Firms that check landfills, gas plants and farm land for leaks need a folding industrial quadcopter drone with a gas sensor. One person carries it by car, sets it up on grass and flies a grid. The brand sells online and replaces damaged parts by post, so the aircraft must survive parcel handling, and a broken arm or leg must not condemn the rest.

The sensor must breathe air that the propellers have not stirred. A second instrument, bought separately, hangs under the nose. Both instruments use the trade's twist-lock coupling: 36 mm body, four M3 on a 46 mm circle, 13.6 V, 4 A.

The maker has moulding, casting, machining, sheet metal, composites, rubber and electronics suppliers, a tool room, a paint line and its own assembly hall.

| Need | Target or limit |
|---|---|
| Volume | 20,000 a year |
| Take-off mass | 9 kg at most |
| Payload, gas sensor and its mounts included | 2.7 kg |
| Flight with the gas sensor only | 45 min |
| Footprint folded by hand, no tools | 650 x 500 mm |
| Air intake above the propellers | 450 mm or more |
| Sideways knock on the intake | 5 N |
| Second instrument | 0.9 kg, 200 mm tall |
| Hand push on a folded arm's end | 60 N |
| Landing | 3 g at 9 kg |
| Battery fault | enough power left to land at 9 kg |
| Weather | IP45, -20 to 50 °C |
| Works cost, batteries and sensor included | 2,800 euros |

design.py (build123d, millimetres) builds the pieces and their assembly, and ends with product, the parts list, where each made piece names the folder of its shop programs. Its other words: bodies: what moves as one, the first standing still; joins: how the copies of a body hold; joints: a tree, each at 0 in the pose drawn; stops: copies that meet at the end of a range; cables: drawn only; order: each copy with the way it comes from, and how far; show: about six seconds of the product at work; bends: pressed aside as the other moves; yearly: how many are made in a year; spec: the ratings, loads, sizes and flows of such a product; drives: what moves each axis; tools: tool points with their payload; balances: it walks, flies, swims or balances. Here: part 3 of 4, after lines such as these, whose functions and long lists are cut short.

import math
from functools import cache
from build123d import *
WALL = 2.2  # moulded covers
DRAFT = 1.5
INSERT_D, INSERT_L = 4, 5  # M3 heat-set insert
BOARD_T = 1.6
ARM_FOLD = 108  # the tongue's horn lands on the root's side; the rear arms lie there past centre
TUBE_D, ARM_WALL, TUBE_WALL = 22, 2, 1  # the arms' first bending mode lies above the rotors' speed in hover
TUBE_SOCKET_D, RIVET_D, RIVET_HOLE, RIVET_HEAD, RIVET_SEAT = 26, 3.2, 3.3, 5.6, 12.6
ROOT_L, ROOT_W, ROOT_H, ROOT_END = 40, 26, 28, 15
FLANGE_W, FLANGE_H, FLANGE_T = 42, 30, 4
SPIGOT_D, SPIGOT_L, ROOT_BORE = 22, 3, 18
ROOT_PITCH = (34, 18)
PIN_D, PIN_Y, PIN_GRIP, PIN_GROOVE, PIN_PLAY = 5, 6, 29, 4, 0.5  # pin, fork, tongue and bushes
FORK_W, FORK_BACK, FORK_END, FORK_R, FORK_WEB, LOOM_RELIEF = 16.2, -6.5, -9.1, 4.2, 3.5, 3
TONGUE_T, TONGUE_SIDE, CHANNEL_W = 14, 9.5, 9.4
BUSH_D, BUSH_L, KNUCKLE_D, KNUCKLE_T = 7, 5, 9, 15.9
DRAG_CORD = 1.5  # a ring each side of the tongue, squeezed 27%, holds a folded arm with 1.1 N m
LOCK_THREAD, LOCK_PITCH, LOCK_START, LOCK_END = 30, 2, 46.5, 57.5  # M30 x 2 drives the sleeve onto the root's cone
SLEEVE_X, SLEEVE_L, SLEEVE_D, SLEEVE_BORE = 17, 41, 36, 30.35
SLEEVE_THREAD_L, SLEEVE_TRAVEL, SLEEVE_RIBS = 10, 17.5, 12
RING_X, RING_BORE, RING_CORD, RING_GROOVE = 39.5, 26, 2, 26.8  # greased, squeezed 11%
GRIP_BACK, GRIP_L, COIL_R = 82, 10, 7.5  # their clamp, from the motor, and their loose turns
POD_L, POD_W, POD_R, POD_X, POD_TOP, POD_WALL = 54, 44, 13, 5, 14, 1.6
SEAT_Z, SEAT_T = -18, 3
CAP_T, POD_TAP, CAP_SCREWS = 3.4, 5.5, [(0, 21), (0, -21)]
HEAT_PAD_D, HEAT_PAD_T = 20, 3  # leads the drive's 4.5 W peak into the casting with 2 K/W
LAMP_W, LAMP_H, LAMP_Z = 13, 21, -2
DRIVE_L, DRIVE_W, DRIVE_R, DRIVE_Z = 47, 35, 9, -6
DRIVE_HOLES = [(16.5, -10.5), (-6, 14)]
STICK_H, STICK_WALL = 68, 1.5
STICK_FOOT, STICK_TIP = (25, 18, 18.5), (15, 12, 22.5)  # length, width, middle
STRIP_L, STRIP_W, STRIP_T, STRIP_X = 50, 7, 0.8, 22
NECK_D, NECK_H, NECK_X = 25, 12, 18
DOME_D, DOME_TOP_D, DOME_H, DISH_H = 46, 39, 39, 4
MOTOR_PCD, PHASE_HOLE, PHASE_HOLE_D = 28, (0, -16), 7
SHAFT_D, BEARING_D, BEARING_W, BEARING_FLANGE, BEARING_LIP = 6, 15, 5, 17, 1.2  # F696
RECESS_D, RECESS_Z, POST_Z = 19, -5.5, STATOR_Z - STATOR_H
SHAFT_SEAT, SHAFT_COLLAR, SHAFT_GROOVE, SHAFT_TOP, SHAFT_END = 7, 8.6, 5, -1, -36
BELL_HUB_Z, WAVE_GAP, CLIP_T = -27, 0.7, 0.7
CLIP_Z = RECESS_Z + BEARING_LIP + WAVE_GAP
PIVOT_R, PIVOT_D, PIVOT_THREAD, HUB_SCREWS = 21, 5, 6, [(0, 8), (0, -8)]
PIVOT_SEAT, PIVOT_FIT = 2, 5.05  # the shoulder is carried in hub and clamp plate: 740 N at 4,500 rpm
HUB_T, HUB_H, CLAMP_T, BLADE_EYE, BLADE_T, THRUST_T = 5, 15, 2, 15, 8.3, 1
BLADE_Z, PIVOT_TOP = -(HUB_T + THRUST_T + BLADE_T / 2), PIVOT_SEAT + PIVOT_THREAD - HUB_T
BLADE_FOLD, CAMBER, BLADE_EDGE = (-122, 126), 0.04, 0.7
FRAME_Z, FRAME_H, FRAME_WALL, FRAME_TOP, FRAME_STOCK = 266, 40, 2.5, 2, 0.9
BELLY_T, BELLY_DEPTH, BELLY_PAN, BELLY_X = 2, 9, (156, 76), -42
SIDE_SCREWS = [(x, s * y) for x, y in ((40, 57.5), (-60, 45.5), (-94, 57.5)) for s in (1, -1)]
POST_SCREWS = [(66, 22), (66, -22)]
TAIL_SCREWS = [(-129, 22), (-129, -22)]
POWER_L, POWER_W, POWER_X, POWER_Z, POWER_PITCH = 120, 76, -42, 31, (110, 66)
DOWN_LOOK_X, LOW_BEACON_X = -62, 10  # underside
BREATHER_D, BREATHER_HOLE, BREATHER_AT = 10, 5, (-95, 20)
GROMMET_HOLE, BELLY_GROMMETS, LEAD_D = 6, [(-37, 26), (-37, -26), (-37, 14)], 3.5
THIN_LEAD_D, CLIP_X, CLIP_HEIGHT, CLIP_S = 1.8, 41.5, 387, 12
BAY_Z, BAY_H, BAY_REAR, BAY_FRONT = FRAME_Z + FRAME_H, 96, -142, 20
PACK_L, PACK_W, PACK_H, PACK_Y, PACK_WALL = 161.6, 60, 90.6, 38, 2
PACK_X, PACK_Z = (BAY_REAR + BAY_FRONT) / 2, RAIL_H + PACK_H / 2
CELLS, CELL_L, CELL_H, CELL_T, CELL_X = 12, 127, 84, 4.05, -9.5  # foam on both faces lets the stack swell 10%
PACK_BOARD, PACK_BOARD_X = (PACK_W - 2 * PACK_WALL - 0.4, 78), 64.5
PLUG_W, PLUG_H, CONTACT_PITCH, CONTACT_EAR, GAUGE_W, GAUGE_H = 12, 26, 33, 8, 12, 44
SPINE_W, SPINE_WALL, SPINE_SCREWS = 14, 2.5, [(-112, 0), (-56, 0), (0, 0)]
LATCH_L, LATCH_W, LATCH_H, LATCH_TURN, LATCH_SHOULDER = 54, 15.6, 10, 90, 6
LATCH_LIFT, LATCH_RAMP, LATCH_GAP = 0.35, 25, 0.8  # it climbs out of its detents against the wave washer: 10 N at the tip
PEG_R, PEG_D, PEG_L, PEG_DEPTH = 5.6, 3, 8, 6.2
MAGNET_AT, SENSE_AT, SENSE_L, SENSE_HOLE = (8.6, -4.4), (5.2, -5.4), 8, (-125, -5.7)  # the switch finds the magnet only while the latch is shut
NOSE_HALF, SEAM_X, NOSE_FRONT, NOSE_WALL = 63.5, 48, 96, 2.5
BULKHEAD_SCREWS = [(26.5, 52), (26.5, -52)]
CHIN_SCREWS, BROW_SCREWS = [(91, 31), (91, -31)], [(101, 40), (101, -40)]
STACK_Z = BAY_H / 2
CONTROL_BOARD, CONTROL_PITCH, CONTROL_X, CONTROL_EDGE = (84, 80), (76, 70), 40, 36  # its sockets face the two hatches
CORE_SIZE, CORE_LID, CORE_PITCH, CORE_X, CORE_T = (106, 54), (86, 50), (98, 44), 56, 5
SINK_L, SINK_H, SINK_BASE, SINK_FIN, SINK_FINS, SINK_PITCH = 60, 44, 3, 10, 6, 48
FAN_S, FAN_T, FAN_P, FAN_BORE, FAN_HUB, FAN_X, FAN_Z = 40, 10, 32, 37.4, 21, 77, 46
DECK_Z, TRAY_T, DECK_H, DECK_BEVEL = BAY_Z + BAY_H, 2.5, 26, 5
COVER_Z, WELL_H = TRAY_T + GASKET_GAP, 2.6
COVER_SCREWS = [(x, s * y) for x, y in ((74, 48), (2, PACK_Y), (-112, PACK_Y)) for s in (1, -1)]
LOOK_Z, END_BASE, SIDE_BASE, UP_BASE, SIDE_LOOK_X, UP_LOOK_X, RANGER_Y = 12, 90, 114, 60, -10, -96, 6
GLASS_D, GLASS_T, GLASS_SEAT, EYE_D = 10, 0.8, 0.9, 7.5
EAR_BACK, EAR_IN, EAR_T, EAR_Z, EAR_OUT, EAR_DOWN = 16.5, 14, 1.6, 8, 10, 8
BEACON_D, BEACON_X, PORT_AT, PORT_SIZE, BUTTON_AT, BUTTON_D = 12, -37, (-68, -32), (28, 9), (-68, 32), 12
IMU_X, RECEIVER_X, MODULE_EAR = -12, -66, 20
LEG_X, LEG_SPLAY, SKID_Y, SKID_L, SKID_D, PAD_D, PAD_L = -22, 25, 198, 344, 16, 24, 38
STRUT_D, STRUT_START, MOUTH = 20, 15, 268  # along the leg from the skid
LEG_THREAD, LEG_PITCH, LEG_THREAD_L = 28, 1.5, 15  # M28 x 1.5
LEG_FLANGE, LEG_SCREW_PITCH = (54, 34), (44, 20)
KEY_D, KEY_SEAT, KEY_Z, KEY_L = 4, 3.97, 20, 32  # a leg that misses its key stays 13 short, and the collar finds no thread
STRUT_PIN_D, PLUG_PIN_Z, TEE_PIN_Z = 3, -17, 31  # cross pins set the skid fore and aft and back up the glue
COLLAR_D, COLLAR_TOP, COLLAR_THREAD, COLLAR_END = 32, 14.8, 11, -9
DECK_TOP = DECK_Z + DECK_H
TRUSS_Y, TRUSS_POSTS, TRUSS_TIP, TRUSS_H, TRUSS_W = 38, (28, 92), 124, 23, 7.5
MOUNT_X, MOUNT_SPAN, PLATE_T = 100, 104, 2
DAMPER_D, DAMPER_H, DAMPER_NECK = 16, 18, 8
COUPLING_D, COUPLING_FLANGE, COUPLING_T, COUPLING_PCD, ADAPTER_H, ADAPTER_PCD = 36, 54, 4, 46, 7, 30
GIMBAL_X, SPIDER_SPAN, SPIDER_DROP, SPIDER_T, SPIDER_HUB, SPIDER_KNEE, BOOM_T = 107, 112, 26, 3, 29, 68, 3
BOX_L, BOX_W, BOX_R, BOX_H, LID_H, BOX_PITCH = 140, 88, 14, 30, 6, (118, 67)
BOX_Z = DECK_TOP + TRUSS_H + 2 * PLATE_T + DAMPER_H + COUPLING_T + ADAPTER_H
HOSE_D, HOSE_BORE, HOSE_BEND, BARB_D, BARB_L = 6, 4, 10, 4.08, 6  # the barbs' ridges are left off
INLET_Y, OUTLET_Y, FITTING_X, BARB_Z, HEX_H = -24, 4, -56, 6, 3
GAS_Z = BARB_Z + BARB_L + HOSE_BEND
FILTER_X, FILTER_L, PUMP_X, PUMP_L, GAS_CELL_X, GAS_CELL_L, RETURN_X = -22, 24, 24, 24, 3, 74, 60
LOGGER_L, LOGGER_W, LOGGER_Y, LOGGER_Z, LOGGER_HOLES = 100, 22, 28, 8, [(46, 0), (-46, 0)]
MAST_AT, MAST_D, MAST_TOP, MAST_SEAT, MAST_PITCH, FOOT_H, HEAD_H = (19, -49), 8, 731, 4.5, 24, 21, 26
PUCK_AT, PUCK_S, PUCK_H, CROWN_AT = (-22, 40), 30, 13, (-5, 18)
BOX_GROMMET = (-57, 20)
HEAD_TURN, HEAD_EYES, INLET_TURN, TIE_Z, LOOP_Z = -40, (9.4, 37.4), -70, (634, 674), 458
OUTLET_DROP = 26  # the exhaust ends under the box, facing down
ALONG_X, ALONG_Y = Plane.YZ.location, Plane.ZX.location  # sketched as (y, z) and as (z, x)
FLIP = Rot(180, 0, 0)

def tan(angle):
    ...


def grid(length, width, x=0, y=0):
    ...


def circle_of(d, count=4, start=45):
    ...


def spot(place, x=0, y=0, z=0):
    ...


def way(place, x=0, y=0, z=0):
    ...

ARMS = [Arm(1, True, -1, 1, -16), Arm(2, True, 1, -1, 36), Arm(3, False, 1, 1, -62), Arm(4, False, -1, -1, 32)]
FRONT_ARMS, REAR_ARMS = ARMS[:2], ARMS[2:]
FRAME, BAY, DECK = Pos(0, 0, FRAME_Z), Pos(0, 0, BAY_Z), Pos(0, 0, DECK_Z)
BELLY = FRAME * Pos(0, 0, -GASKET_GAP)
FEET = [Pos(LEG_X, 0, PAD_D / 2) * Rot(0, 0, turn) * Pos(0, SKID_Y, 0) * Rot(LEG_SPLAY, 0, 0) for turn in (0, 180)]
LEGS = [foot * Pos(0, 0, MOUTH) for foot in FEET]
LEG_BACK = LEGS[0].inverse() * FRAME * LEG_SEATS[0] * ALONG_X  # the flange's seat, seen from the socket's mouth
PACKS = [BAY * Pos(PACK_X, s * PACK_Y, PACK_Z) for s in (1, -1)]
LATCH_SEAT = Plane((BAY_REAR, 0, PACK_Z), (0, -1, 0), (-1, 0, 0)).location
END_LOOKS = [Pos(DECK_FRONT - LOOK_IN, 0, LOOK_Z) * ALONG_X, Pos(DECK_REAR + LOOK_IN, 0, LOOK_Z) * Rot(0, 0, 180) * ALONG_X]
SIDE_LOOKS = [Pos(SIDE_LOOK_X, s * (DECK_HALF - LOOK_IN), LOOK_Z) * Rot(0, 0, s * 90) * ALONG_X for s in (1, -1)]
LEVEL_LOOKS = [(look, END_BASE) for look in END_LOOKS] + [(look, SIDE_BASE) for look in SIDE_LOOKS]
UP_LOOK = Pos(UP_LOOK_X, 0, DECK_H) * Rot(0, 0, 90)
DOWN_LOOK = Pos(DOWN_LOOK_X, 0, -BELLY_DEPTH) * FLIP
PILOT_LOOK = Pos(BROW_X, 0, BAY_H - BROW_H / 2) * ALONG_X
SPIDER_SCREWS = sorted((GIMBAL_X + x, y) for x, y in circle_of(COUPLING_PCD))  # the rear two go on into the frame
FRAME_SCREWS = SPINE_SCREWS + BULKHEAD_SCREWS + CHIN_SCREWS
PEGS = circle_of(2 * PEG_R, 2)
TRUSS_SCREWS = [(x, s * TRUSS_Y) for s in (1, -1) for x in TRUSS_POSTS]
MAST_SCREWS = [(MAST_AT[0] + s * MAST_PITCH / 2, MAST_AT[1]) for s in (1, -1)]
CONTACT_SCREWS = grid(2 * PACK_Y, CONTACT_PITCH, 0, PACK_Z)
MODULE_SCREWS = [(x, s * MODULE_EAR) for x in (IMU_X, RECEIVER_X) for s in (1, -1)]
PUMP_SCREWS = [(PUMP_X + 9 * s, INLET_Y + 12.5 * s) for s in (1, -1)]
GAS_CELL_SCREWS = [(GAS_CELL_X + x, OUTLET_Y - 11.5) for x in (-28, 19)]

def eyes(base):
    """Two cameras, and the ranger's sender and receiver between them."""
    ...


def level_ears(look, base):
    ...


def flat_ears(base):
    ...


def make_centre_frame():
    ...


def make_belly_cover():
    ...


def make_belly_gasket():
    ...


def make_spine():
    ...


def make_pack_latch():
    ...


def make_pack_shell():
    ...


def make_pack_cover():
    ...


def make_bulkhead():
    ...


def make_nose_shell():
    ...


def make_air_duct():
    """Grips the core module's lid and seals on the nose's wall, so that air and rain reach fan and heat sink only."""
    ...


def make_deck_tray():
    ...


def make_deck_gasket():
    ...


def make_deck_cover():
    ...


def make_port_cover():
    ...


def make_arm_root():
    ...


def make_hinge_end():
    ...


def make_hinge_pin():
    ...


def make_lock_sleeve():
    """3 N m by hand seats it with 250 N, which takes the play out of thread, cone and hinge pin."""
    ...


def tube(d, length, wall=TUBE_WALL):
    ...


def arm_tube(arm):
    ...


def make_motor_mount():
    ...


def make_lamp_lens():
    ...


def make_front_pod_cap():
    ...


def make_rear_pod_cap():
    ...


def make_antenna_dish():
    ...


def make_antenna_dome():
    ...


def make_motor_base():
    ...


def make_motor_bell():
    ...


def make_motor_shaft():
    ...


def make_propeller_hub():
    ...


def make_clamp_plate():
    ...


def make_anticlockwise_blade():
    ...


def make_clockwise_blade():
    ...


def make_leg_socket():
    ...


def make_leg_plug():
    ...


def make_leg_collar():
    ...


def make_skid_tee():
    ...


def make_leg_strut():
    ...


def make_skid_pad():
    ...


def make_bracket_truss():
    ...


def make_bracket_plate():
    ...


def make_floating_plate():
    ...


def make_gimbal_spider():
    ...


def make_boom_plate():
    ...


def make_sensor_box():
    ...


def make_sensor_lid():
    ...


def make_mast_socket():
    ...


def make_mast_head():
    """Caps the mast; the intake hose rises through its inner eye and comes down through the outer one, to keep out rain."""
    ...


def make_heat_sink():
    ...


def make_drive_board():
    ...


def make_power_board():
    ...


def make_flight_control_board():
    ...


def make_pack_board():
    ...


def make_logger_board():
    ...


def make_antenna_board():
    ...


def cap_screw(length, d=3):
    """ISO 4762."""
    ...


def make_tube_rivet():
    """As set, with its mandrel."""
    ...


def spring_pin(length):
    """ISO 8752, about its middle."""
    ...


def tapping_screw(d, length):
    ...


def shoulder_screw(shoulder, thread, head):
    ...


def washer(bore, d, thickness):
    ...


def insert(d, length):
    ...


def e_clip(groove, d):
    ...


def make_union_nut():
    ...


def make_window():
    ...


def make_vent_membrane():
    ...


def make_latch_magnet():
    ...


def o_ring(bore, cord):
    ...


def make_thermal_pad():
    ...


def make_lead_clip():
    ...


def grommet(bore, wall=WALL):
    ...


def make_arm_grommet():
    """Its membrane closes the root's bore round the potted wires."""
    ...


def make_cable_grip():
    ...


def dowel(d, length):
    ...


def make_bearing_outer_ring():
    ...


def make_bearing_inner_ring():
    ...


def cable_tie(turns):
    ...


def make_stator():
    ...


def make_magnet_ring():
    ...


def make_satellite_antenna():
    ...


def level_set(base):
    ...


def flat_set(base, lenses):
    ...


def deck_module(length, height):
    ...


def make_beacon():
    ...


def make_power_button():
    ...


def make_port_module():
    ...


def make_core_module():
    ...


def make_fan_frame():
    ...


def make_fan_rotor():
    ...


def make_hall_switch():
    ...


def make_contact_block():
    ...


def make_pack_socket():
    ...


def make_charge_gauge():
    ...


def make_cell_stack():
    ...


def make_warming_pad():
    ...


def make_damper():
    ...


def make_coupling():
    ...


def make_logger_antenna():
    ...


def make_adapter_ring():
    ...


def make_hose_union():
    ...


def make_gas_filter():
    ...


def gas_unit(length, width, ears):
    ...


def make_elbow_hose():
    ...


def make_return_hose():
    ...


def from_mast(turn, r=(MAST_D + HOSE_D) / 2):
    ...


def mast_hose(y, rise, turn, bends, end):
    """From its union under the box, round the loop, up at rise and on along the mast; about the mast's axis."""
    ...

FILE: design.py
def make_intake_hose():
    eye = MAST_TOP - HEAD_H
    bends = [(*from_mast(INLET_TURN), TIE_Z[1] + 7, 25), (*from_mast(HEAD_TURN, HEAD_EYES[0]), eye - 5, 25),
             *((*from_mast(HEAD_TURN, r), eye + 19, 13) for r in HEAD_EYES)]
    return mast_hose(INLET_Y, (-12, 2), INLET_TURN, bends, (*from_mast(HEAD_TURN, HEAD_EYES[1]), eye - 3))


# ================================================================ places
def at(places, z, on=Location(), flip=False):
    return [on * Pos(x, y, z) * (FLIP if flip else Location()) for x, y in places]


LATCH, NOSE = BAY * LATCH_SEAT, BAY * ALONG_X
UP_SET, DOWN_SET, PILOT_CAMERA = DECK * UP_LOOK, BELLY * DOWN_LOOK, BAY * PILOT_LOOK
PANES = [place for look, base in LEVEL_LOOKS + [(UP_LOOK, UP_BASE)] for place in at(eyes(base), -GLASS_SEAT, DECK * look)]
PANES += at(eyes(UP_BASE), -GLASS_SEAT, DOWN_SET) + at([(0, 0)], -GLASS_SEAT, PILOT_CAMERA)
LAMP = Pos(POD_X + POD_L / 2 - (POD_TOP - LAMP_Z) * tan(DRAFT), 0, LAMP_Z) * Rot(0, DRAFT, 0) * ALONG_X
STICK_LEAN = math.degrees(math.atan((STICK_FOOT[1] - STICK_TIP[1]) / 2 / STICK_H))
STRIP = Pos(STRIP_X, STICK_FOOT[1] / 2 - STICK_WALL, 0) * Rot(90 + STICK_LEAN, 0, 0) * Pos(0, STRIP_L / 2 + 4, 0) * Rot(0, 0, 90)
DISH = Pos(NECK_X, 0, NECK_H)
BEARINGS = [Pos(0, 0, RECESS_Z + BEARING_LIP) * FLIP, Pos(0, 0, POST_Z - BEARING_LIP)]
BOOM = BELLY * Pos(0, 0, -BELLY_T - BOOM_T)
SPIDERS = [BOOM * Pos(GIMBAL_X, 0, -k * (DAMPER_H + PLATE_T)) for k in (0, 1)]

BRACKET = Pos(MOUNT_X, 0, DECK_TOP + TRUSS_H)
FLOATING = BRACKET * Pos(0, 0, PLATE_T + DAMPER_H)
BOX, MAST = Pos(MOUNT_X, 0, BOX_Z), Pos(*MAST_AT, 0)
UNIONS = [(FITTING_X, INLET_Y), (FITTING_X, OUTLET_Y)]
GROMMETS = at(BELLY_GROMMETS, -BELLY_DEPTH, BELLY)
SHELLS, COVERS = ([pack * Rot(turn, 0, 0) for pack in PACKS] for turn in (90, -90))
LEAD_CLIP = Pos(CLIP_X, (SEAM_X - CLIP_X) * tan(1) - NOSE_HALF, CLIP_HEIGHT) * Rot(0, 0, -1) * Rot(90, 0, 0)
HALL_SWITCH = LATCH * Pos(*SENSE_AT, -SPINE_WALL - 0.06)

if __name__ == "__main__":
    root, hinge_end, pin, sleeve, bush = make_arm_root(), make_hinge_end(), make_hinge_pin(), make_lock_sleeve(), washer(PIN_D, BUSH_D, BUSH_L)
    rivet, drag_ring, heat_pad = make_tube_rivet(), o_ring(KNUCKLE_D, DRAG_CORD), make_thermal_pad()
    mount, lens, drive, front_cap, rear_cap = make_motor_mount(), make_lamp_lens(), make_drive_board(), make_front_pod_cap(), make_rear_pod_cap()
    strip, dish, dome, satellite = make_antenna_board(), make_antenna_dish(), make_antenna_dome(), make_satellite_antenna()
    base, stator, magnets, bell, shaft = make_motor_base(), make_stator(), make_magnet_ring(), make_motor_bell(), make_motor_shaft()
    outer_ring, inner_ring, preload = make_bearing_outer_ring(), make_bearing_inner_ring(), washer(6.2, 8.8, WAVE_GAP)
    hub, clamp, left_blade, right_blade = make_propeller_hub(), make_clamp_plate(), make_anticlockwise_blade(), make_clockwise_blade()
    pivot = shoulder_screw(HUB_H + CLAMP_T - HUB_T + PIVOT_SEAT, PIVOT_THREAD, 2.5)
    thrust, wave = washer(5.3, 10, THRUST_T), washer(5.3, 11, WAVE_GAP)
    socket, plug, collar, tee, skid_pad, key = make_leg_socket(), make_leg_plug(), make_leg_collar(), make_skid_tee(), make_skid_pad(), dowel(KEY_D, KEY_L)
    strut, skid, plug_pin, tee_pin = make_leg_strut(), tube(SKID_D, SKID_L), spring_pin(22), spring_pin(24)
    shell, cover, cells, heater, pack_board = make_pack_shell(), make_pack_cover(), make_cell_stack(), make_warming_pad(), make_pack_board()
    pack_socket, gauge, contact = make_pack_socket(), make_charge_gauge(), make_contact_block()
    end_set, side_set, upright_set = level_set(END_BASE), level_set(SIDE_BASE), flat_set(UP_BASE, eyes(UP_BASE))
    truss, spider, damper, coupling, beacon = make_bracket_truss(), make_gimbal_spider(), make_damper(), make_coupling(), make_beacon()
    union, elbow, ring = make_hose_union(), make_elbow_hose(), o_ring(RING_BORE, RING_CORD)
    pin_clip, shaft_clip = e_clip(PIN_GROOVE, 9), e_clip(SHAFT_GROOVE, 11)
    arm_grommet, cable_grip, phase_sleeve = make_arm_grommet(), make_cable_grip(), tube(5.84, 5, 0.4)
    pane, m3_insert, nut = make_window(), insert(3, INSERT_L), make_union_nut()
    small, large = tapping_screw(2.2, 6.5), tapping_screw(2.9, 9.5)

    assembly = Compound(children=[
        FRAME * make_centre_frame(),  # Centre frame-1
        FRAME * Pos(POWER_X, 0, POWER_Z) * FLIP * make_power_board(),  # Power board-1
        *[p * cap_screw(6) for p in at(grid(*POWER_PITCH, POWER_X), POWER_Z - BOARD_T, FRAME, True)],  # Power board screw
        BELLY * make_belly_gasket(),  # Belly gasket-1
        BELLY * make_belly_cover(),  # Belly cover-1
        *[p * cap_screw(10) for p in at(TAIL_SCREWS + SIDE_SCREWS, -BELLY_T, BELLY, True)],  # Belly screw
        *[p * grommet(LEAD_D) for p in GROMMETS],  # Belly grommet
        BAY * Pos(*SENSE_HOLE, -FRAME_TOP) * grommet(THIN_LEAD_D, FRAME_TOP),  # Latch lead grommet-1
        BAY * make_spine(),  # Spine-1
        BAY * make_bulkhead(),  # Bulkhead-1
        BAY * make_nose_shell(),  # Nose shell-1
        LEAD_CLIP * make_lead_clip(),  # Lead clip-1
        *[p * large for p in at(FRAME_SCREWS, -FRAME_TOP, BAY, True)],  # Frame screw
        LATCH * insert(4, 8),  # Latch insert-1
        *[p * dowel(PEG_D, PEG_L) for p in at(PEGS, -PEG_DEPTH, LATCH)],  # Latch stop pin
        LATCH * make_pack_latch(),  # Pack latch-1
        LATCH * Pos(0, 0, LATCH_SHOULDER - LATCH_GAP) * washer(5.3, 11, LATCH_GAP),  # Latch wave washer-1
        LATCH * shoulder_screw(LATCH_SHOULDER, 8, 4),  # Latch shoulder screw-1
        LATCH * Pos(*MAGNET_AT, 0.5) * make_latch_magnet(),  # Latch magnet-1
        HALL_SWITCH * make_hall_switch(),  # Hall switch-1
        *[p * contact for p in at([(PACK_Y, PACK_Z), (-PACK_Y, PACK_Z)], BAY_FRONT, NOSE)],  # Contact block
        *[p * small for p in at(CONTACT_SCREWS, BAY_FRONT + CONTACT_EAR + EAR_T, NOSE)],  # Contact screw
        NOSE * Pos(0, STACK_Z, CONTROL_X) * make_flight_control_board(),  # Flight control board-1
        *[p * small for p in at(grid(*CONTROL_PITCH, 0, STACK_Z), CONTROL_X + BOARD_T, NOSE)],  # Control board screw
        NOSE * Pos(0, STACK_Z, CORE_X) * make_core_module(),  # Core module-1
        *[p * small for p in at(grid(*CORE_PITCH, 0, STACK_Z), CORE_X + EAR_T, NOSE)],  # Core screw
        BAY * Pos(CORE_X + CORE_T, 0, STACK_Z) * make_heat_sink(),  # Heat sink-1
        *[NOSE * Pos(s * SINK_PITCH / 2, STACK_Z, CORE_X + CORE_T + SINK_BASE) * cap_screw(6) for s in (1, -1)],  # Sink screw
        BAY * Pos(0, 0, STACK_Z) * make_air_duct(),  # Air duct-1
        NOSE * Pos(0, FAN_Z, FAN_X) * make_fan_frame(),  # Fan frame-1
        NOSE * Pos(0, FAN_Z, FAN_X) * make_fan_rotor(),  # Fan impeller-1
        *[p * tapping_screw(2.9, 16) for p in at(grid(FAN_P, FAN_P, 0, FAN_Z), FAN_X, NOSE, True)],  # Fan screw
        PILOT_CAMERA * flat_set(0, [(0, 0)]),  # Pilot camera-1
        DECK * make_deck_tray(),  # Deck tray-1
        *[p * large for p in at(SPINE_SCREWS + BULKHEAD_SCREWS + BROW_SCREWS, TRAY_T, DECK)],  # Tray screw
        *[DECK * look * end_set for look in END_LOOKS],  # End stereo set
        *[DECK * look * side_set for look in SIDE_LOOKS],  # Side stereo set
        *[p * small for look in LEVEL_LOOKS for p in at(level_ears(*look), EAR_Z + EAR_T, DECK)],  # Stereo set screw
        *[look * upright_set for look in (UP_SET, DOWN_SET)],  # Upright stereo set
        *[p * small for look, b in ((UP_SET, UP_BASE), (DOWN_SET, UP_BASE), (PILOT_CAMERA, 0))
          for p in at(flat_ears(b), -EAR_DOWN - EAR_T, look, True)],  # Camera screw
        DECK * Pos(IMU_X, 0, EAR_Z) * deck_module(28, 10),  # Inertial module-1
        DECK * Pos(RECEIVER_X, 0, EAR_Z) * deck_module(38, 6),  # Positioning receiver-1
        *[p * small for p in at(MODULE_SCREWS, EAR_Z + EAR_T, DECK)],  # Module screw
        DECK * Pos(0, 0, TRAY_T) * make_deck_gasket(),  # Deck gasket-1
        DECK * make_deck_cover(),  # Deck cover-1
        *[p * large for p in at(COVER_SCREWS, DECK_H - WELL_H, DECK)],  # Cover screw
        *[p * m3_insert for p in at(TRUSS_SCREWS + MAST_SCREWS, DECK_TOP)],  # Deck insert
        *[p * pane for p in PANES],  # Window
        *[p * beacon for p in (Pos(BEACON_X, 0, DECK_TOP), BELLY * Pos(LOW_BEACON_X, 0, -BELLY_DEPTH) * FLIP)],  # Beacon
        Pos(*BUTTON_AT, DECK_TOP) * make_power_button(),  # Power button-1
        Pos(*PORT_AT, DECK_TOP) * make_port_module(),  # Port module-1
        Pos(*PORT_AT, DECK_TOP) * make_port_cover(),  # Port cover-1

        *[half * shell for half in SHELLS],  # Pack shell
        *[half * cover for half in COVERS],  # Pack cover
        *[half * Pos(CELL_X, 0, 0) * heater for halves in zip(SHELLS, COVERS) for half in halves],  # Warming pad
        *[pack * Pos(CELL_X, 0, 0) * cells for pack in PACKS],  # Battery cells
        *[pack * Pos(PACK_BOARD_X, 0, 0) * ALONG_X * pack_board for pack in PACKS],  # Pack board
        *[pack * Pos(PACK_BOARD_X + BOARD_T, 0, 0) * ALONG_X * pack_socket for pack in PACKS],  # Pack socket
        *[pack * Rot(0, 0, 180) * Pos(PACK_L / 2, 0, 0) * ALONG_X * gauge for pack in PACKS],  # Charge gauge

        *[a.hinge * root for a in ARMS],  # Arm root
        *[p * cap_screw(10) for a in ARMS for p in at(grid(*ROOT_PITCH), FLANGE_T - ROOT_L, a.hinge * ALONG_X)],  # Root screw, thread lock
        *[a.hinge * Pos(-ROOT_L - SPIGOT_L, 0, 0) * ALONG_X * arm_grommet for a in ARMS],  # Arm grommet
        *[a.hinge * hinge_end for a in ARMS],  # Hinge end
        *[a.pin * turn * Pos(0, 0, KNUCKLE_T / 2 - BUSH_L) * bush for a in ARMS for turn in (Location(), FLIP)],  # Hinge bush
        *[a.pin * Pos(0, 0, s * (TONGUE_T + FORK_W) / 4) * drag_ring for a in ARMS for s in (1, -1)],  # Hinge friction ring
        *[a.pin * Pos(0, 0, PIN_GRIP / 2) * pin for a in ARMS],  # Hinge pin
        *[a.pin * FLIP * Pos(0, 0, PIN_GRIP / 2 + PIN_PLAY) * pin_clip for a in ARMS],  # Pin clip
        *[a.hinge * Pos(RING_X, 0, 0) * ALONG_X * ring for a in ARMS],  # Friction O-ring
        *[a.hinge * Pos(SLEEVE_X, 0, 0) * ALONG_X * sleeve for a in ARMS],  # Lock sleeve
        ARMS[0].tube * arm_tube(ARMS[0]),  # Front right arm tube-1
        ARMS[1].tube * arm_tube(ARMS[1]),  # Front left arm tube-1
        ARMS[2].tube * arm_tube(ARMS[2]),  # Rear left arm tube-1
        ARMS[3].tube * arm_tube(ARMS[3]),  # Rear right arm tube-1
        *[p * rivet for a in ARMS for p in a.rivets],  # Tube rivet
        *[a.hinge * Pos(a.reach - GRIP_BACK, 0, 0) * ALONG_X * cable_grip for a in ARMS],  # Cable clamp
        *[a.pod * mount for a in ARMS],  # Motor mount
        *[a.pod * LAMP * lens for a in ARMS],  # Lamp lens
        *[a.pod * Pos(0, 0, DRIVE_Z) * heat_pad for a in ARMS],  # Thermal pad
        *[a.drive * drive for a in ARMS],  # Drive board
        *[p * cap_screw(6, 2) for a in ARMS for p in at(DRIVE_HOLES, BOARD_T, a.drive)],  # Drive board screw
        *[a.cap * front_cap for a in FRONT_ARMS],  # Front pod cap
        *[a.cap * STRIP * strip for a in FRONT_ARMS],  # Antenna board
        *[a.cap * rear_cap for a in REAR_ARMS],  # Rear pod cap
        *[a.cap * DISH * dish for a in REAR_ARMS],  # Antenna dish
        *[a.cap * DISH * Pos(0, 0, DISH_H) * satellite for a in REAR_ARMS],  # Satellite antenna
        *[a.cap * DISH * Pos(0, 0, DISH_H) * dome for a in REAR_ARMS],  # Antenna dome
        *[p * cap_screw(8, 2) for a in ARMS for p in at(CAP_SCREWS, CAP_T, a.cap)],  # Cap screw

        *[a.motor * base for a in ARMS],  # Motor base
        *[p * cap_screw(10) for a in ARMS for p in at(circle_of(MOTOR_PCD), SEAT_T, a.motor)],  # Motor screw, thread lock
        *[a.motor * Pos(*PHASE_HOLE, -2.3) * phase_sleeve for a in ARMS],  # Phase lead sleeve
        *[a.motor * stator for a in ARMS],  # Stator
        *[a.motor * seat * outer_ring for a in ARMS for seat in BEARINGS],  # Bearing outer ring
        *[a.rotor * seat * inner_ring for a in ARMS for seat in BEARINGS],  # Bearing inner ring
        *[a.rotor * shaft for a in ARMS],  # Motor shaft
        *[a.rotor * Pos(0, 0, CLIP_Z - WAVE_GAP) * preload for a in ARMS],  # Preload washer
        *[a.rotor * Pos(0, 0, CLIP_Z) * shaft_clip for a in ARMS],  # Shaft clip
        *[a.rotor * bell for a in ARMS],  # Motor bell
        *[a.rotor * magnets for a in ARMS],  # Magnet ring
        *[a.hub * hub for a in ARMS],  # Propeller hub
        *[a.hub * Pos(0, 0, -HUB_H - CLAMP_T) * clamp for a in ARMS],  # Clamp plate
        *[p * cap_screw(22) for a in ARMS for p in at(HUB_SCREWS, -HUB_H - CLAMP_T, a.hub, True)],  # Hub screw, thread lock
        *[p * Pos(0, 0, PIVOT_SEAT - HUB_T) * FLIP * pivot for a in ARMS for p in a.pivots],  # Pivot screw, thread lock
        *[p * Pos(0, 0, -HUB_T - THRUST_T) * thrust for a in ARMS for p in a.pivots],  # Thrust washer
        *[p * Pos(0, 0, -HUB_H) * wave for a in ARMS for p in a.pivots],  # Pivot wave washer
        *[p * Pos(0, 0, BLADE_Z) * left_blade for a in ARMS if a.spin > 0 for p in a.pivots],  # Anticlockwise blade
        *[p * Pos(0, 0, BLADE_Z) * right_blade for a in ARMS if a.spin < 0 for p in a.pivots],  # Clockwise blade

        *[leg * socket for leg in LEGS],  # Leg socket
        *[p * cap_screw(10) for leg in LEGS for p in at(grid(*LEG_SCREW_PITCH), FLANGE_T, leg * LEG_BACK)],  # Socket screw, thread lock
        *[leg * Pos(-KEY_L / 2, 0, KEY_Z) * ALONG_X * key for leg in LEGS],  # Socket pin
        *[leg * Pos(0, 0, LEG_THREAD_L - RING_CORD / 2) * ring for leg in LEGS],  # Collar O-ring
        *[leg * plug for leg in LEGS],  # Leg plug
        *[leg * collar for leg in LEGS],  # Leg collar
        *[foot * Pos(0, 0, STRUT_START) * strut for foot in FEET],  # Leg strut
        *[foot * tee for foot in FEET],  # Skid tee
        *[leg * Pos(0, 0, PLUG_PIN_Z) * ALONG_Y * plug_pin for leg in LEGS],  # Plug pin
        *[foot * Pos(0, 0, TEE_PIN_Z) * ALONG_Y * tee_pin for foot in FEET],  # Tee pin
        *[foot * Pos(-SKID_L / 2, 0, 0) * ALONG_X * skid for foot in FEET],  # Skid tube
        *[foot * Rot(0, 0, turn) * Pos(SKID_L / 2, 0, 0) * ALONG_X * skid_pad for foot in FEET for turn in (0, 180)],  # Skid pad

        BOOM * make_boom_plate(),  # Boom plate-1
        *[p * cap_screw(12) for p in at(POST_SCREWS, 0, BOOM, True)],  # Boom screw
        *[p * spider for p in SPIDERS],  # Gimbal spider
        *[p * cap_screw(16) for p in at(SPIDER_SCREWS[:2], -SPIDER_T, BOOM, True)],  # Rear spider screw
        *[p * cap_screw(6) for p in at(SPIDER_SCREWS[2:], -SPIDER_T, BOOM, True)],  # Front spider screw
        SPIDERS[1] * Pos(0, 0, -SPIDER_T) * FLIP * coupling,  # Gimbal coupling-1
        *[p * cap_screw(6) for p in at(circle_of(COUPLING_PCD), 0, SPIDERS[1]) + at(circle_of(COUPLING_PCD), 0, FLOATING, True)],  # Coupling screw
        *[p * damper for p in at(grid(SPIDER_SPAN, SPIDER_SPAN), -SPIDER_DROP, SPIDERS[1]) + at(grid(MOUNT_SPAN, MOUNT_SPAN), PLATE_T, BRACKET)],  # Damper
        *[Pos(0, s * TRUSS_Y, DECK_TOP) * truss for s in (1, -1)],  # Bracket truss
        BRACKET * make_bracket_plate(),  # Bracket plate-1
        *[p * cap_screw(30) for p in at(TRUSS_SCREWS, DECK_TOP + TRUSS_H + PLATE_T)],  # Bracket screw
        *[Pos(TRUSS_TIP, s * TRUSS_Y, DECK_TOP + TRUSS_H + PLATE_T) * large for s in (1, -1)],  # Truss screw
        FLOATING * make_floating_plate(),  # Floating plate-1
        FLOATING * Pos(0, 0, PLATE_T) * coupling,  # Payload coupling-1
        BOX * Pos(0, 0, -ADAPTER_H) * make_adapter_ring(),  # Adapter ring-1

        BOX * make_sensor_box(),  # Sensor box-1
        *[p * cap_screw(6) for p in at(circle_of(ADAPTER_PCD), WALL, BOX)],  # Adapter screw
        BOX * Pos(*BOX_GROMMET, 0) * grommet(THIN_LEAD_D),  # Box grommet-1
        *[p * union for p in at(UNIONS, 0, BOX)],  # Hose union
        *[p * nut for p in at(UNIONS, WALL, BOX)],  # Union nut
        *[p * elbow for p in at(UNIONS, 0, BOX)],  # Elbow hose
        BOX * Pos(FILTER_X, INLET_Y, GAS_Z) * make_gas_filter(),  # Gas filter-1
        BOX * Pos(FILTER_X + FILTER_L / 2, INLET_Y, GAS_Z) * ALONG_X * tube(HOSE_D, PUMP_X - FILTER_X - (PUMP_L + FILTER_L) / 2),  # Link hose-1
        BOX * Pos(PUMP_X, INLET_Y, GAS_Z) * gas_unit(PUMP_L, 18, [(x - PUMP_X, y - INLET_Y) for x, y in PUMP_SCREWS]),  # Gas pump-1
        BOX * Pos(0, 0, GAS_Z) * make_return_hose(),  # Return hose-1
        BOX * Pos(GAS_CELL_X, OUTLET_Y, GAS_Z) * gas_unit(GAS_CELL_L, 16, [(x - GAS_CELL_X, y - OUTLET_Y) for x, y in GAS_CELL_SCREWS]),  # CO2 sensor-1
        BOX * Pos(0, LOGGER_Y, LOGGER_Z) * make_logger_board(),  # Logger board-1
        *[p * small for p in at(PUMP_SCREWS + GAS_CELL_SCREWS + [(x, y + LOGGER_Y) for x, y in LOGGER_HOLES], LOGGER_Z + EAR_T, BOX)],  # Sensor screw
        BOX * Pos(0, 0, BOX_H) * make_sensor_lid(),  # Sensor lid-1
        *[p * large for p in at(grid(*BOX_PITCH), BOX_H + WALL, BOX)],  # Lid screw
        *[p * make_vent_membrane() for p in (BELLY * Pos(*BREATHER_AT, WALL - BELLY_DEPTH), BOX * Pos(*CROWN_AT, BOX_H + LID_H + 6))],  # Vent membrane
        Pos(*PUCK_AT, DECK_TOP) * make_logger_antenna(),  # Logger antenna-1
        MAST * Pos(0, 0, DECK_TOP) * make_mast_socket(),  # Mast socket-1
        *[p * cap_screw(10) for p in at(MAST_SCREWS, DECK_TOP + MAST_SEAT)],  # Mast screw
        MAST * Pos(0, 0, DECK_TOP + MAST_SEAT) * tube(MAST_D, MAST_TOP - DECK_TOP - MAST_SEAT),  # Mast-1
        MAST * Pos(0, 0, MAST_TOP) * Rot(0, 0, HEAD_TURN) * make_mast_head(),  # Mast head-1
        MAST * make_intake_hose(),  # Intake hose-1
        BOX * Pos(FITTING_X, OUTLET_Y, -HEX_H - OUTLET_DROP) * tube(HOSE_D, OUTLET_DROP),  # Exhaust hose-1
        *[MAST * Pos(0, 0, z) * cable_tie((INLET_TURN,)) for z in TIE_Z],  # Cable tie
    ])


# ================================================================ bill of materials
GREY, GREY_PAINT, DARK, BLACK = "#56595c plastic", "#56595c paint", "#36383b plastic", "#1e2021 plastic"
CAST, NYLON, SHELL, SHEET = "magnesium AZ91D", "PA6-GF30", "PC-ABS", "aluminium 6061-T6"  # castings: conversion coated under the paint
MOTOR = "frameless brushless outrunner motor 6009, 120 KV, 52.8 V, 18 A, 24 slots, 28 magnets, sensorless"
BEARING = "flanged ball bearing F696ZZ, 6 x 15 x 5, stainless"
WAVE_SPRING = "light wave spring washer 5.3 x 11, 1.6 free, 40 N/mm"
FAN = "axial fan 40 x 40 x 10, 12 V, 11 m3/h, potted to IP55"
COUPLING = "twist-lock payload coupling with adapter ring, 13.6 V 4 A"


def made(material, finish, *names):
    return {name: {"folder": name.lower().replace(" ", "_"), "material": material, "finish": finish} for name in names}


def unit(name, material, finish, grams, **more):
    return {"bought": name, "material": material, "finish": finish, "grams": grams, **more}


def screws(size, *names):
    """A2-70, black. Every machine screw is locked: by a dry patch, or, where its name says so, by liquid thread lock."""
    return {name: {"bought": size, "material": "stainless steel 304", "finish": "blackened steel"} for name in names}


def carbon(d, length, wall=TUBE_WALL, drilled=False, stiff=False):
    grams = round(math.pi * (d - wall) * wall * length * 0.00155, 1)
    name = f"roll-wrapped carbon fibre tube {d} x {d - 2 * wall} x {length:g}" + ", drilled at both ends" * drilled + ", 135 GPa lengthwise" * stiff
    return unit(name, "carbon fibre epoxy", "#2c2d30 plastic", grams)


def blue_hose(length):
    return unit(f"polyurethane hose {HOSE_D} x {HOSE_BORE}, {length} long", "TPU", "#3fa9e6 plastic", round(0.019 * length, 1), tube=HOSE_D)


def thread(d, pitch, start, end, places=((0, 0),), male=False, on=Location()):
    return [{"male": male, "d": d, "pitch": pitch, "from": spot(on, x, y, start), "to": spot(on, x, y, end)} for x, y in places]


PIECES = {
    **made(CAST, GREY_PAINT, "Centre frame", "Arm root", "Hinge end", "Leg socket"),
    **made(CAST, "#232324 paint", "Motor base", "Motor bell", "Propeller hub"),
    **made(CAST, "#36383b paint", "Motor mount"),
    **made(SHELL, GREY, "Belly cover", "Nose shell", "Deck tray", "Deck cover"),
    **made("PC-ABS V0", BLACK, "Pack shell", "Pack cover"),
    **made(NYLON, GREY, "Bulkhead", "Pack latch"),
    **made(NYLON, DARK, "Spine", "Skid tee"),
    **made(NYLON, DARK, "Anticlockwise blade", "Clockwise blade"),
    **made(NYLON, BLACK, "Lock sleeve", "Bracket truss", "Gimbal spider", "Mast socket", "Mast head"),
    **made("ASA", DARK, "Front pod cap", "Rear pod cap", "Antenna dish", "Antenna dome"),
    **made("ASA", BLACK, "Sensor box", "Sensor lid"),
    **made("PC", "#ff3a24 plastic", "Lamp lens"),
    **made("rubber EPDM", "black rubber", "Skid pad", "Port cover", "Air duct"),
    **made("foam", "black rubber", "Belly gasket", "Deck gasket"),
    **made(SHEET, "black anodised", "Clamp plate", "Bracket plate", "Floating plate", "Boom plate"),
    **made(SHEET, GREY_PAINT, "Leg plug", "Leg collar"),
    **made("aluminium 6063-T6", "black anodised", "Heat sink"),
    **made("stainless steel 304", "stainless steel", "Hinge pin"),
    **made("stainless steel 420", "stainless steel", "Motor shaft"),
    **made("FR4", "green", "Power board", "Flight control board", "Drive board", "Pack board", "Logger board"),
    **made("FR4", "white", "Antenna board"),
    **{f"{a.name.capitalize()} arm tube": carbon(TUBE_D, a.tube_l, ARM_WALL, drilled=True, stiff=a.front) for a in ARMS},
    "Leg strut": carbon(STRUT_D, MOUTH - STRUT_START - 1, drilled=True),
    "Skid tube": carbon(SKID_D, SKID_L),
    "Mast": carbon(MAST_D, MAST_TOP - DECK_TOP - MAST_SEAT),
    "Stator": unit(MOTOR, "copper on silicon steel", "copper", 112),
    "Magnet ring": unit(MOTOR, "steel with NdFeB magnets", "#1b1b1c paint", 48),
    "Bearing outer ring": unit(BEARING, "stainless steel 420", "steel", 3),
    "Bearing inner ring": unit(BEARING, "stainless steel 420", "steel", 1.2),
    "Preload washer": unit("bearing preload wave washer 6.2 x 8.8, 1.1 free", "stainless spring steel 301", "steel", 0.05),
    "Thrust washer": unit("ptfe washer M5, 5.3 x 10 x 1", "PTFE", "white plastic", 0.12),
    "Hinge bush": unit("wrapped composite bush 5 x 7 x 5", "mild steel strip with sintered bronze and PTFE lining", "tin-plated steel", 0.71),
    "Pivot screw, thread lock": unit("low-head shoulder screw 5 x 14, M4 x 6", "alloy steel 12.9, zinc-nickel plated", "blackened steel", 3.4,
                                     threads=thread(4, 0.7, 0, -PIVOT_THREAD, male=True)),
    "Latch shoulder screw": unit("shoulder screw 5 x 6, M4, 12.9, with locking patch", "alloy steel 12.9, zinc-nickel plated", "blackened steel", 3.4,
                                 threads=thread(4, 0.7, -2, -8, male=True)),
    "Battery cells": unit("lithium polymer battery, 12 pouch cells in series with thermistor, 46.2 V 5.935 Ah 274 Wh", "lithium polymer", "aluminium", 1160),
    "Warming pad": unit("self-limiting PTC warming foil on 5 mm swelling foam, 119 x 74, 48 V 20 W", "foam", "orange plastic", 10),
    "Pack socket": unit("blade battery connector, 6-way socket, 60 V 60 A", "PA6-GF30 V0", "black plastic", 9),
    "Charge gauge": unit("sealed key panel with four charge LEDs", "PC", DARK, 4),
    "Contact block": unit("blade battery connector, 6-way floating plug, 60 V 60 A", "PA6-GF30 V0", "black plastic", 11),
    "Hall switch": unit("potted Hall switch, 3.3 V", "epoxy", "black plastic", 0.5),  # no field bars take-off
    "Core module": unit("vision and radio computer module, 2.4 and 5.8 GHz, 12 V 15 W", "aluminium lid on FR4", "aluminium", 62,
                        threads=thread(3, 0.5, CORE_T, 1, [(SINK_PITCH / 2, 0), (-SINK_PITCH / 2, 0)])),
    "Fan frame": unit(FAN, "pbt, glass-filled", "black plastic", 9.9),
    "Fan impeller": unit(FAN, "pbt, glass-filled, on a steel ring magnet", "dark grey plastic", 6.8),
    "Pilot camera": unit("wide-angle camera module 1280 x 960, 3.3 V", "magnesium", "black plastic", 5),
    "End stereo set": unit(f"stereo camera module with infrared ranger, {END_BASE} base, 3.3 V", "magnesium", "black plastic", 17),
    "Side stereo set": unit(f"stereo camera module with infrared ranger, {SIDE_BASE} base, 3.3 V", "magnesium", "black plastic", 20),

    "Upright stereo set": unit(f"stereo camera module with infrared ranger, {UP_BASE} base, 3.3 V", "magnesium", "black plastic", 13),
    "Inertial module": unit("dual IMU and compass module on silicone dampers, CAN, 5 V", "aluminium", "black anodised", 28),
    "Positioning receiver": unit("dual-antenna RTK receiver module, 5 V 1 W", "tinned steel on FR4", "steel", 14),
    "Satellite antenna": unit("quadrifilar GNSS antenna with 2.4 and 5.8 GHz element, 36 x 29", "FR4", "copper", 16),
    "Window": unit(f"coated glass window {GLASS_D} x {GLASS_T}", "glass", "#0b0d12 plastic", 0.16),
    "Beacon": unit("white LED beacon with dome, 12 V 1 W", "PC", "white plastic", 2.5),
    "Power button": unit("sealed push button 12 mm", "PC", DARK, 3),
    "Port module": unit("twin USB-C expansion port, 24 V 4 A", "PBT-GF30", "black plastic", 5),
    "Belly grommet": unit(f"sealing rubber grommet for a {GROMMET_HOLE} mm hole, cable {LEAD_D}", "rubber EPDM", "black rubber", 0.2),
    **{name: unit(f"sealing rubber grommet for a {GROMMET_HOLE} mm hole, cable {THIN_LEAD_D}", "rubber EPDM", "black rubber", 0.2)
       for name in ("Box grommet", "Latch lead grommet")},
    "Lead clip": unit(f"self-adhesive cable clip {CLIP_S} x {CLIP_S}, cable {LEAD_D}", "PA6", "white plastic", 0.3),
    "Thermal pad": unit(f"self-adhesive insulating thermal gap pad {HEAT_PAD_D} x 3.5, 5 W/m K", "silicone", "#7d8fa6 plastic", 3),
    "Tube rivet": unit(f"sealed blind rivet {RIVET_D} x 8, countersunk, stainless, grip 3.5 to 5", "stainless steel 304", "blackened steel", 0.5,
                       set=True),
    "Plug pin": unit(f"spring pin ISO 8752 {STRUT_PIN_D} x 22, stainless", "stainless spring steel 301", "steel", 0.7),
    "Tee pin": unit(f"spring pin ISO 8752 {STRUT_PIN_D} x 24, stainless", "stainless spring steel 301", "steel", 0.8),
    "Arm grommet": unit(f"push-in sealing membrane grommet for an {ROOT_BORE} mm bore, cable 5 to 7, IP67", "rubber EPDM", "black rubber", 1.7),
    "Cable clamp": unit("split foam rubber strain relief plug 22 x 10, for an 18 bore", "foam", "black rubber", 0.6),
    "Phase lead sleeve": unit("PVC insulating sleeve 5 x 0.4, 5 long, 105 C", "PVC", "black plastic", 0.05),
    "Vent membrane": unit(f"self-adhesive breather vent, {BREATHER_D} across", "ePTFE on polyester", "black plastic", 0.02),
    "Damper": unit("gimbal damping ball 16 x 18, neck 8", "silicone", "black rubber", 2.6),
    "Gimbal coupling": unit("twist-lock gimbal socket, 13.6 V 4 A", "aluminium", "black anodised", 38,
                            threads=thread(3, 0.5, 0, COUPLING_T, circle_of(COUPLING_PCD))),
    "Payload coupling": unit(COUPLING, "aluminium", "black anodised", 38, threads=thread(3, 0.5, 0, COUPLING_T, circle_of(COUPLING_PCD))),
    "Adapter ring": unit(COUPLING, "aluminium", "black anodised", 22, threads=thread(3, 0.5, ADAPTER_H, 1.5, circle_of(ADAPTER_PCD))),
    "Hose union": unit("bulkhead hose barb union M5, hose 4 mm", "stainless steel 316", "steel", 2.2, threads=thread(5, 0.8, 0, BARB_Z, male=True)),
    "Logger antenna": unit("active GNSS patch antenna 30 x 30 x 13, self-adhesive, 3.3 V", "ABS over ceramic", BLACK, 16),
    "Gas filter": unit("in-line filter with water-repelling PTFE membrane 1 um, hose 4 mm, holds back 0.5 bar of water", "PP", "white plastic", 4),
    "Gas pump": unit("brushless diaphragm gas pump 5 V 1 W, 1 l/min", "PPS-GF40", "black plastic", 18),
    "CO2 sensor": unit("flow-through NDIR CO2 sensor, 0 to 5000 ppm, 5 V 0.5 W", "aluminium", "aluminium", 48),
    "Intake hose": blue_hose(356), "Exhaust hose": blue_hose(OUTLET_DROP), "Elbow hose": blue_hose(34), "Link hose": blue_hose(22), "Return hose": blue_hose(60),
    "Cable tie": unit("cable tie 3.6 x 140, nylon, 180 N", "PA6", "black plastic", 0.3, flexible=True),
    **{name: {"bought": f"ORING {RING_BORE}x{RING_CORD}", "material": "rubber EPDM"} for name in ("Friction O-ring", "Collar O-ring")},
    "Hinge friction ring": unit(f"O-ring {KNUCKLE_D} x {DRAG_CORD}, polyurethane, 90 Shore A", "TPU", "black rubber", 0.07),
    "Pin clip": {"bought": f"DIN6799 {PIN_GROOVE}", "finish": "stainless steel"},
    "Shaft clip": {"bought": f"DIN6799 {SHAFT_GROOVE}", "finish": "stainless steel"},
    "Pivot wave washer": unit(WAVE_SPRING, "stainless spring steel 301", "steel", 0.1),
    "Latch wave washer": unit(WAVE_SPRING, "stainless spring steel 301", "steel", 0.1, flexible=True),
    "Latch insert": {"bought": "INSERT M4x8"},
    "Deck insert": {"bought": f"INSERT M3x{INSERT_L}"},
    "Latch magnet": {"bought": "MAGNET 4x2"},
    "Socket pin": {"bought": f"ISO2338 {KEY_D}x{KEY_L}"},
    "Latch stop pin": unit(f"knurled pin for plastics {PEG_D} x {PEG_L}", "stainless steel 304", "stainless steel", 0.15),
    "Union nut": {"bought": "ISO4035 M5"},
    **screws("ISO4762 M3x6", "Power board screw", "Sink screw", "Front spider screw", "Coupling screw", "Adapter screw"),
    **screws("ISO4762 M3x10", "Belly screw", "Mast screw", "Root screw, thread lock", "Motor screw, thread lock", "Socket screw, thread lock"),
    **screws("ISO4762 M3x12", "Boom screw"),
    **screws("ISO4762 M3x16", "Rear spider screw"),
    **screws("ISO4762 M3x22", "Hub screw, thread lock"),
    **screws("ISO4762 M3x30", "Bracket screw"),
    **screws("TAPPING 2.9x9.5", "Frame screw", "Tray screw", "Cover screw", "Truss screw", "Lid screw"),
    **screws("TAPPING 2.9x16", "Fan screw"),
    **screws("TAPPING 2.2x6.5", "Contact screw", "Control board screw", "Core screw", "Stereo set screw", "Camera screw", "Module screw",
             "Sensor screw"),
    **screws("ISO4762 M2x6", "Drive board screw"),
    **screws("ISO4762 M2x8", "Cap screw"),
}
PIECES["Hinge end"]["threads"] = thread(LOCK_THREAD, LOCK_PITCH, LOCK_END, LOCK_START, male=True, on=ALONG_X)
PIECES["Lock sleeve"]["threads"] = thread(LOCK_THREAD, LOCK_PITCH, SLEEVE_L - SLEEVE_THREAD_L, SLEEVE_L)
PIECES["Leg socket"]["threads"] = thread(LEG_THREAD, LEG_PITCH, 0, LEG_THREAD_L - 3, male=True)
PIECES["Leg collar"]["threads"] = thread(LEG_THREAD, LEG_PITCH, COLLAR_THREAD, 0)

# ================================================================ bodies, joins, joints and order of assembly
UP, DOWN, FORE, AFT, LEFT, RIGHT = [0, 0, 1], [0, 0, -1], [1, 0, 0], [-1, 0, 0], [0, 1, 0], [0, -1, 0]
SIDES, SLEEVE_OPEN = ("left", "right"), 360 * SLEEVE_TRAVEL / LOCK_PITCH
BODIES, JOINS, JOINTS, STOPS, ORDER = {"airframe": ["Centre frame-1"]}, [], [], [], []


def each(n, *names):
    return [f"{name}-{n}" for name in names]


def batch(name, count, n=1):
    """The nth set of so many copies."""
    return [f"{name}-{(n - 1) * count + k + 1}" for k in range(count)]


def put(copies, side=None, travel=40, **more):
    step = {"put": [copies] if isinstance(copies, str) else copies, **more}
    return {**step, "from": side, "travel": travel} if side else step


def group(name, *steps):
    return {"group": name, "steps": list(steps)}


def joint(name, kind, on, copies, place, axis, **more):
    BODIES[name] = copies
    JOINTS.append({"name": name, "type": kind, "on": on, "moves": name, "at": spot(place), "axis": axis, **more})


def blades_of(a):
    return batch("Anticlockwise blade" if a.spin > 0 else "Clockwise blade", 2, (a.number + 1) // 2)


def stowed(a):
    """Both blades side by side; the rear ones are parked only once the front arms are in."""
    return {f"{a.name} rotor": a.park if a.front else a.trail, f"{a.name} blade 1": 90, f"{a.name} blade 2": -90}


def unlocked(a):
    """The sleeve leaves its thread after five turns, and is pushed on clear of the fork."""
    return {f"{a.name} sleeve": SLEEVE_OPEN}


# ---------------------------------------------------------------- body
JOINS += [*([copy, "Spine-1", "press"] for copy in ["Latch insert-1"] + batch("Latch stop pin", 2)),
          ["Air duct-1", "Core module-1", "press"], ["Hall switch-1", "Spine-1", "glue"], ["Latch magnet-1", "Pack latch-1", "glue"],
          *([copy, "Deck cover-1", "glue"] for copy in batch("Window", 20) + each(1, "Beacon", "Power button", "Port module")),
          *([copy, "Deck cover-1", "press"] for copy in batch("Deck insert", 6) + ["Port cover-1"]),
          *([copy, "Belly cover-1", "glue"] for copy in batch("Window", 4, 6) + ["Beacon-2", "Vent membrane-1"]), ["Window-25", "Nose shell-1", "glue"],
          ["Latch lead grommet-1", "Centre frame-1", "snap"], ["Lead clip-1", "Bulkhead-1", "glue"],
          ["Belly gasket-1", "Belly cover-1", "glue"], ["Deck gasket-1", "Deck tray-1", "glue"]]
joint("latch", "turn-slide", "airframe", each(1, "Pack latch", "Latch magnet"), LATCH, AFT, range={"turn": [0, LATCH_TURN], "slide": [0, LATCH_LIFT]},
      after={"latch.slide": LATCH_LIFT}, holds_by=["Latch wave washer-1", "Pack latch-1"])
joint("cooling fan", "hinge", "airframe", ["Fan impeller-1"], NOSE * Pos(0, FAN_Z, FAN_X), FORE)
STOPS += [{"joint": "latch.turn", "at": end, "between": ["Pack latch-1", "Latch stop pin-1"]} for end in (0, LATCH_TURN)]
ORDER += [
    put("Centre frame-1"), put("Latch lead grommet-1", UP),
    group("spine", put("Spine-1"), put(["Latch insert-1"] + batch("Latch stop pin", 2), AFT), put("Hall switch-1", RIGHT)),
    put("@spine", UP),
    group("avionics", put("Bulkhead-1"), put(batch("Contact block", 2), FORE, 60), put(batch("Contact screw", 4), FORE),
          put("Flight control board-1", FORE), put(batch("Control board screw", 4), FORE), put("Core module-1", FORE),
          put(batch("Core screw", 4), FORE), put("Heat sink-1", FORE), put(batch("Sink screw", 2), FORE), put("Air duct-1", FORE)),
    put("@avionics", UP, 110),
    put(batch("Frame screw", 5), DOWN, 60),
    group("nose", put("Nose shell-1"), put("Window-25", FORE), put("Pilot camera-1", AFT, 70), put(batch("Camera screw", 2, 3), AFT, 70),
          put(["Fan frame-1", "Fan impeller-1"], AFT, 60), put(batch("Fan screw", 4), AFT, 60)),
    put("@nose", FORE, 70),
    put(["Frame screw-6", "Frame screw-7"], DOWN, 60), put("Lead clip-1", RIGHT),
    put("Power board-1", DOWN, 50), put(batch("Power board screw", 4), DOWN, 50),
    put("Deck tray-1", UP), put(batch("Tray screw", 7), UP),
    put(batch("End stereo set", 2) + batch("Side stereo set", 2) + each(1, "Inertial module", "Positioning receiver"), UP),
    put(batch("Stereo set screw", 8) + batch("Module screw", 4), UP),
    group("deck cover", put("Deck cover-1"), put(batch("Deck insert", 6), UP),
          *(put(batch("Window", 4, k + 1), side) for k, side in enumerate((FORE, AFT, LEFT, RIGHT, UP))),
          put(each(1, "Upright stereo set", "Beacon", "Power button", "Port module"), DOWN), put(batch("Camera screw", 2), DOWN),
          put("Port cover-1", UP)),
    put("Deck gasket-1", UP), put("@deck cover", UP), put(batch("Cover screw", 6), UP),
]

# ---------------------------------------------------------------- arms, motors, propellers
for a in ARMS:
    n, pair = a.number, (a.number - 1) % 2 + 1
    out, back, up, down, top = way(a.hinge, 1), way(a.hinge, -1), way(a.motor, z=1), way(a.motor, z=-1), way(a.pod, z=1)
    spar, cap = f"{a.name.capitalize()} arm tube-1", f"{'Front' if a.front else 'Rear'} pod cap-{pair}"
    rivets, drags = batch("Tube rivet", 2, n), batch("Hinge friction ring", 2, n)
    aerial = each(pair, "Antenna board") if a.front else each(pair, "Antenna dish", "Satellite antenna", "Antenna dome")
    bushes, outers, inners = (batch(name, 2, n) for name in ("Hinge bush", "Bearing outer ring", "Bearing inner ring"))
    pivots, thrusts, waves = (batch(name, 2, n) for name in ("Pivot screw, thread lock", "Thrust washer", "Pivot wave washer"))
    first = stowed(a) | unlocked(a)
    neighbour = next(b for b in ARMS if b.side == a.side and b is not a)
    first |= stowed(neighbour) | (unlocked(neighbour) | {f"{neighbour.name} arm": ARM_FOLD} if a.front else {})

    joint(f"{a.name} arm", "hinge", "airframe",
          [spar, cap, *aerial, *bushes, *drags, *rivets, *outers, *batch("Motor screw, thread lock", 4, n), *batch("Drive board screw", 2, n),
           *batch("Cap screw", 2, n), *each(n, "Hinge end", "Friction O-ring", "Cable clamp", "Phase lead sleeve", "Motor mount", "Lamp lens"),
           *each(n, "Thermal pad", "Drive board", "Motor base", "Stator")],
          a.pin, way(a.hinge, z=1), range=[0, ARM_FOLD], after=first, holds_by=[drags[0], f"Arm root-{n}"])
    joint(f"{a.name} sleeve", "screw", f"{a.name} arm", each(n, "Lock sleeve"), a.hinge * Pos(SLEEVE_X, 0, 0), out,
          pitch=LOCK_PITCH, range=[0, SLEEVE_OPEN], comes_out=True, holds_by=each(n, "Friction O-ring", "Lock sleeve"))
    joint(f"{a.name} rotor", "hinge", f"{a.name} arm",
          [*each(n, "Motor bell", "Magnet ring", "Motor shaft", "Preload washer", "Shaft clip", "Propeller hub", "Clamp plate"),
           *inners, *pivots, *thrusts, *waves, *batch("Hub screw, thread lock", 2, n)], a.motor, up)
    for k, blade in enumerate(blades_of(a)):
        joint(f"{a.name} blade {k + 1}", "hinge", f"{a.name} rotor", [blade], a.pivots[k] * Pos(0, 0, BLADE_Z), up,
              range=sorted(a.spin * end for end in BLADE_FOLD), holds_by=[waves[k], blade])
    STOPS += [{"joint": f"{a.name} arm", "at": end, "between": each(n, "Hinge end", "Arm root")} for end in (0, ARM_FOLD)]

    # The inner rings slide on the greased journal; the shaft's collar holds the lower one against its balls, the preload washer the upper
    JOINS += [[spar, f"Hinge end-{n}", "glue"], [spar, f"Motor mount-{n}", "glue"], [*each(n, "Lamp lens", "Motor mount"), "glue"],
              [*each(n, "Stator", "Motor base"), "glue"], [*each(n, "Magnet ring", "Motor bell"), "glue"],
              [*each(n, "Motor shaft", "Motor bell"), "press"], [aerial[0], cap, "glue"], *([copy, aerial[0], "glue"] for copy in aerial[1:]),
              *([copy, f"Hinge end-{n}", "press"] for copy in bushes), *([copy, f"Motor base-{n}", "press"] for copy in outers),
              [*each(n, "Arm grommet", "Arm root"), "press"],
              [f"Cable clamp-{n}", spar, "press"], *([*each(n, name, "Motor mount"), "glue"] for name in ("Phase lead sleeve", "Thermal pad"))]

    ORDER += [
        group(f"bell {n}", put(f"Motor bell-{n}"), put(f"Motor shaft-{n}", up), put(f"Magnet ring-{n}", up)),
        group(f"motor {n}", put(f"Motor base-{n}"), put([outers[0], inners[0]], up), put([outers[1], inners[1]], down), put(f"Stator-{n}", down),
              put(f"@bell {n}", down), put(f"Preload washer-{n}", up),
              put(f"Shaft clip-{n}", path=[[3.4 * v for v in way(a.rotor, -1)], [20 * v for v in up]])),
        group(f"cap {n}", put(cap), *(put(copy, way(a.cap * STRIP, -1) if a.front else top, 70) for copy in aerial)),
        group(f"tube {n}", put(spar), put(f"Cable clamp-{n}", out, GRIP_BACK)),
        group(f"root {n}", put(f"Arm root-{n}"), put(f"Arm grommet-{n}", back)),
        group(f"arm {n}", put(f"Hinge end-{n}"), put(bushes[0], way(a.pin, z=1)), put(bushes[1], way(a.pin, z=-1)), put(f"Friction O-ring-{n}", out),
              put(f"@tube {n}", out), put(rivets[0], way(a.rivets[0], z=1)), put(f"Lock sleeve-{n}", out, a.reach),
              put(f"Motor mount-{n}", out), put(rivets[1], way(a.rivets[1], z=1)), put(f"Lamp lens-{n}", out), put(f"Phase lead sleeve-{n}", down),
              put(f"@motor {n}", down), put(batch("Motor screw, thread lock", 4, n), up, 50), put(f"Thermal pad-{n}", top),
              put(f"Drive board-{n}", top), put(batch("Drive board screw", 2, n), top), put(f"@cap {n}", top), put(batch("Cap screw", 2, n), top),
              put(drags[0], way(a.pin, z=1)), put(drags[1], way(a.pin, z=-1))),
        put(f"@root {n}", out), put(batch("Root screw, thread lock", 4, n), out, 90),
        put(f"@arm {n}", out, 80), put(f"Hinge pin-{n}", way(a.pin, z=1)), put(f"Pin clip-{n}", back, 10),
        group(f"propeller {n}", put(f"Propeller hub-{n}"), put(thrusts, down), put(blades_of(a), down), put(waves, down),
              put(f"Clamp plate-{n}", down), put(pivots, down)),
    ]

# ---------------------------------------------------------------- belly and lower mount
JOINS += [[copy, holder, "snap"] for copy in batch("Damper", 4) for holder in batch("Gimbal spider", 2)]
JOINS += [[copy, "Belly cover-1", "snap"] for copy in batch("Belly grommet", 3)]
ORDER += [
    group("belly", put("Belly cover-1"), put(batch("Window", 4, 6) + batch("Belly grommet", 3), DOWN), put(each(2, "Upright stereo set", "Beacon"), UP),
          put(batch("Camera screw", 2, 2) + ["Vent membrane-1", "Belly gasket-1"], UP)),
    put("@belly", DOWN), put(batch("Belly screw", 8), DOWN),
    put("Boom plate-1", DOWN), put(batch("Boom screw", 2), DOWN),
    put("Gimbal spider-1", DOWN), put(batch("Rear spider screw", 2) + batch("Front spider screw", 2), DOWN), put(batch("Damper", 4), DOWN),
    group("gimbal mount", put("Gimbal spider-2"), put("Gimbal coupling-1", DOWN, 60), put(batch("Coupling screw", 4), UP)),
    put("@gimbal mount", DOWN, 60),
]
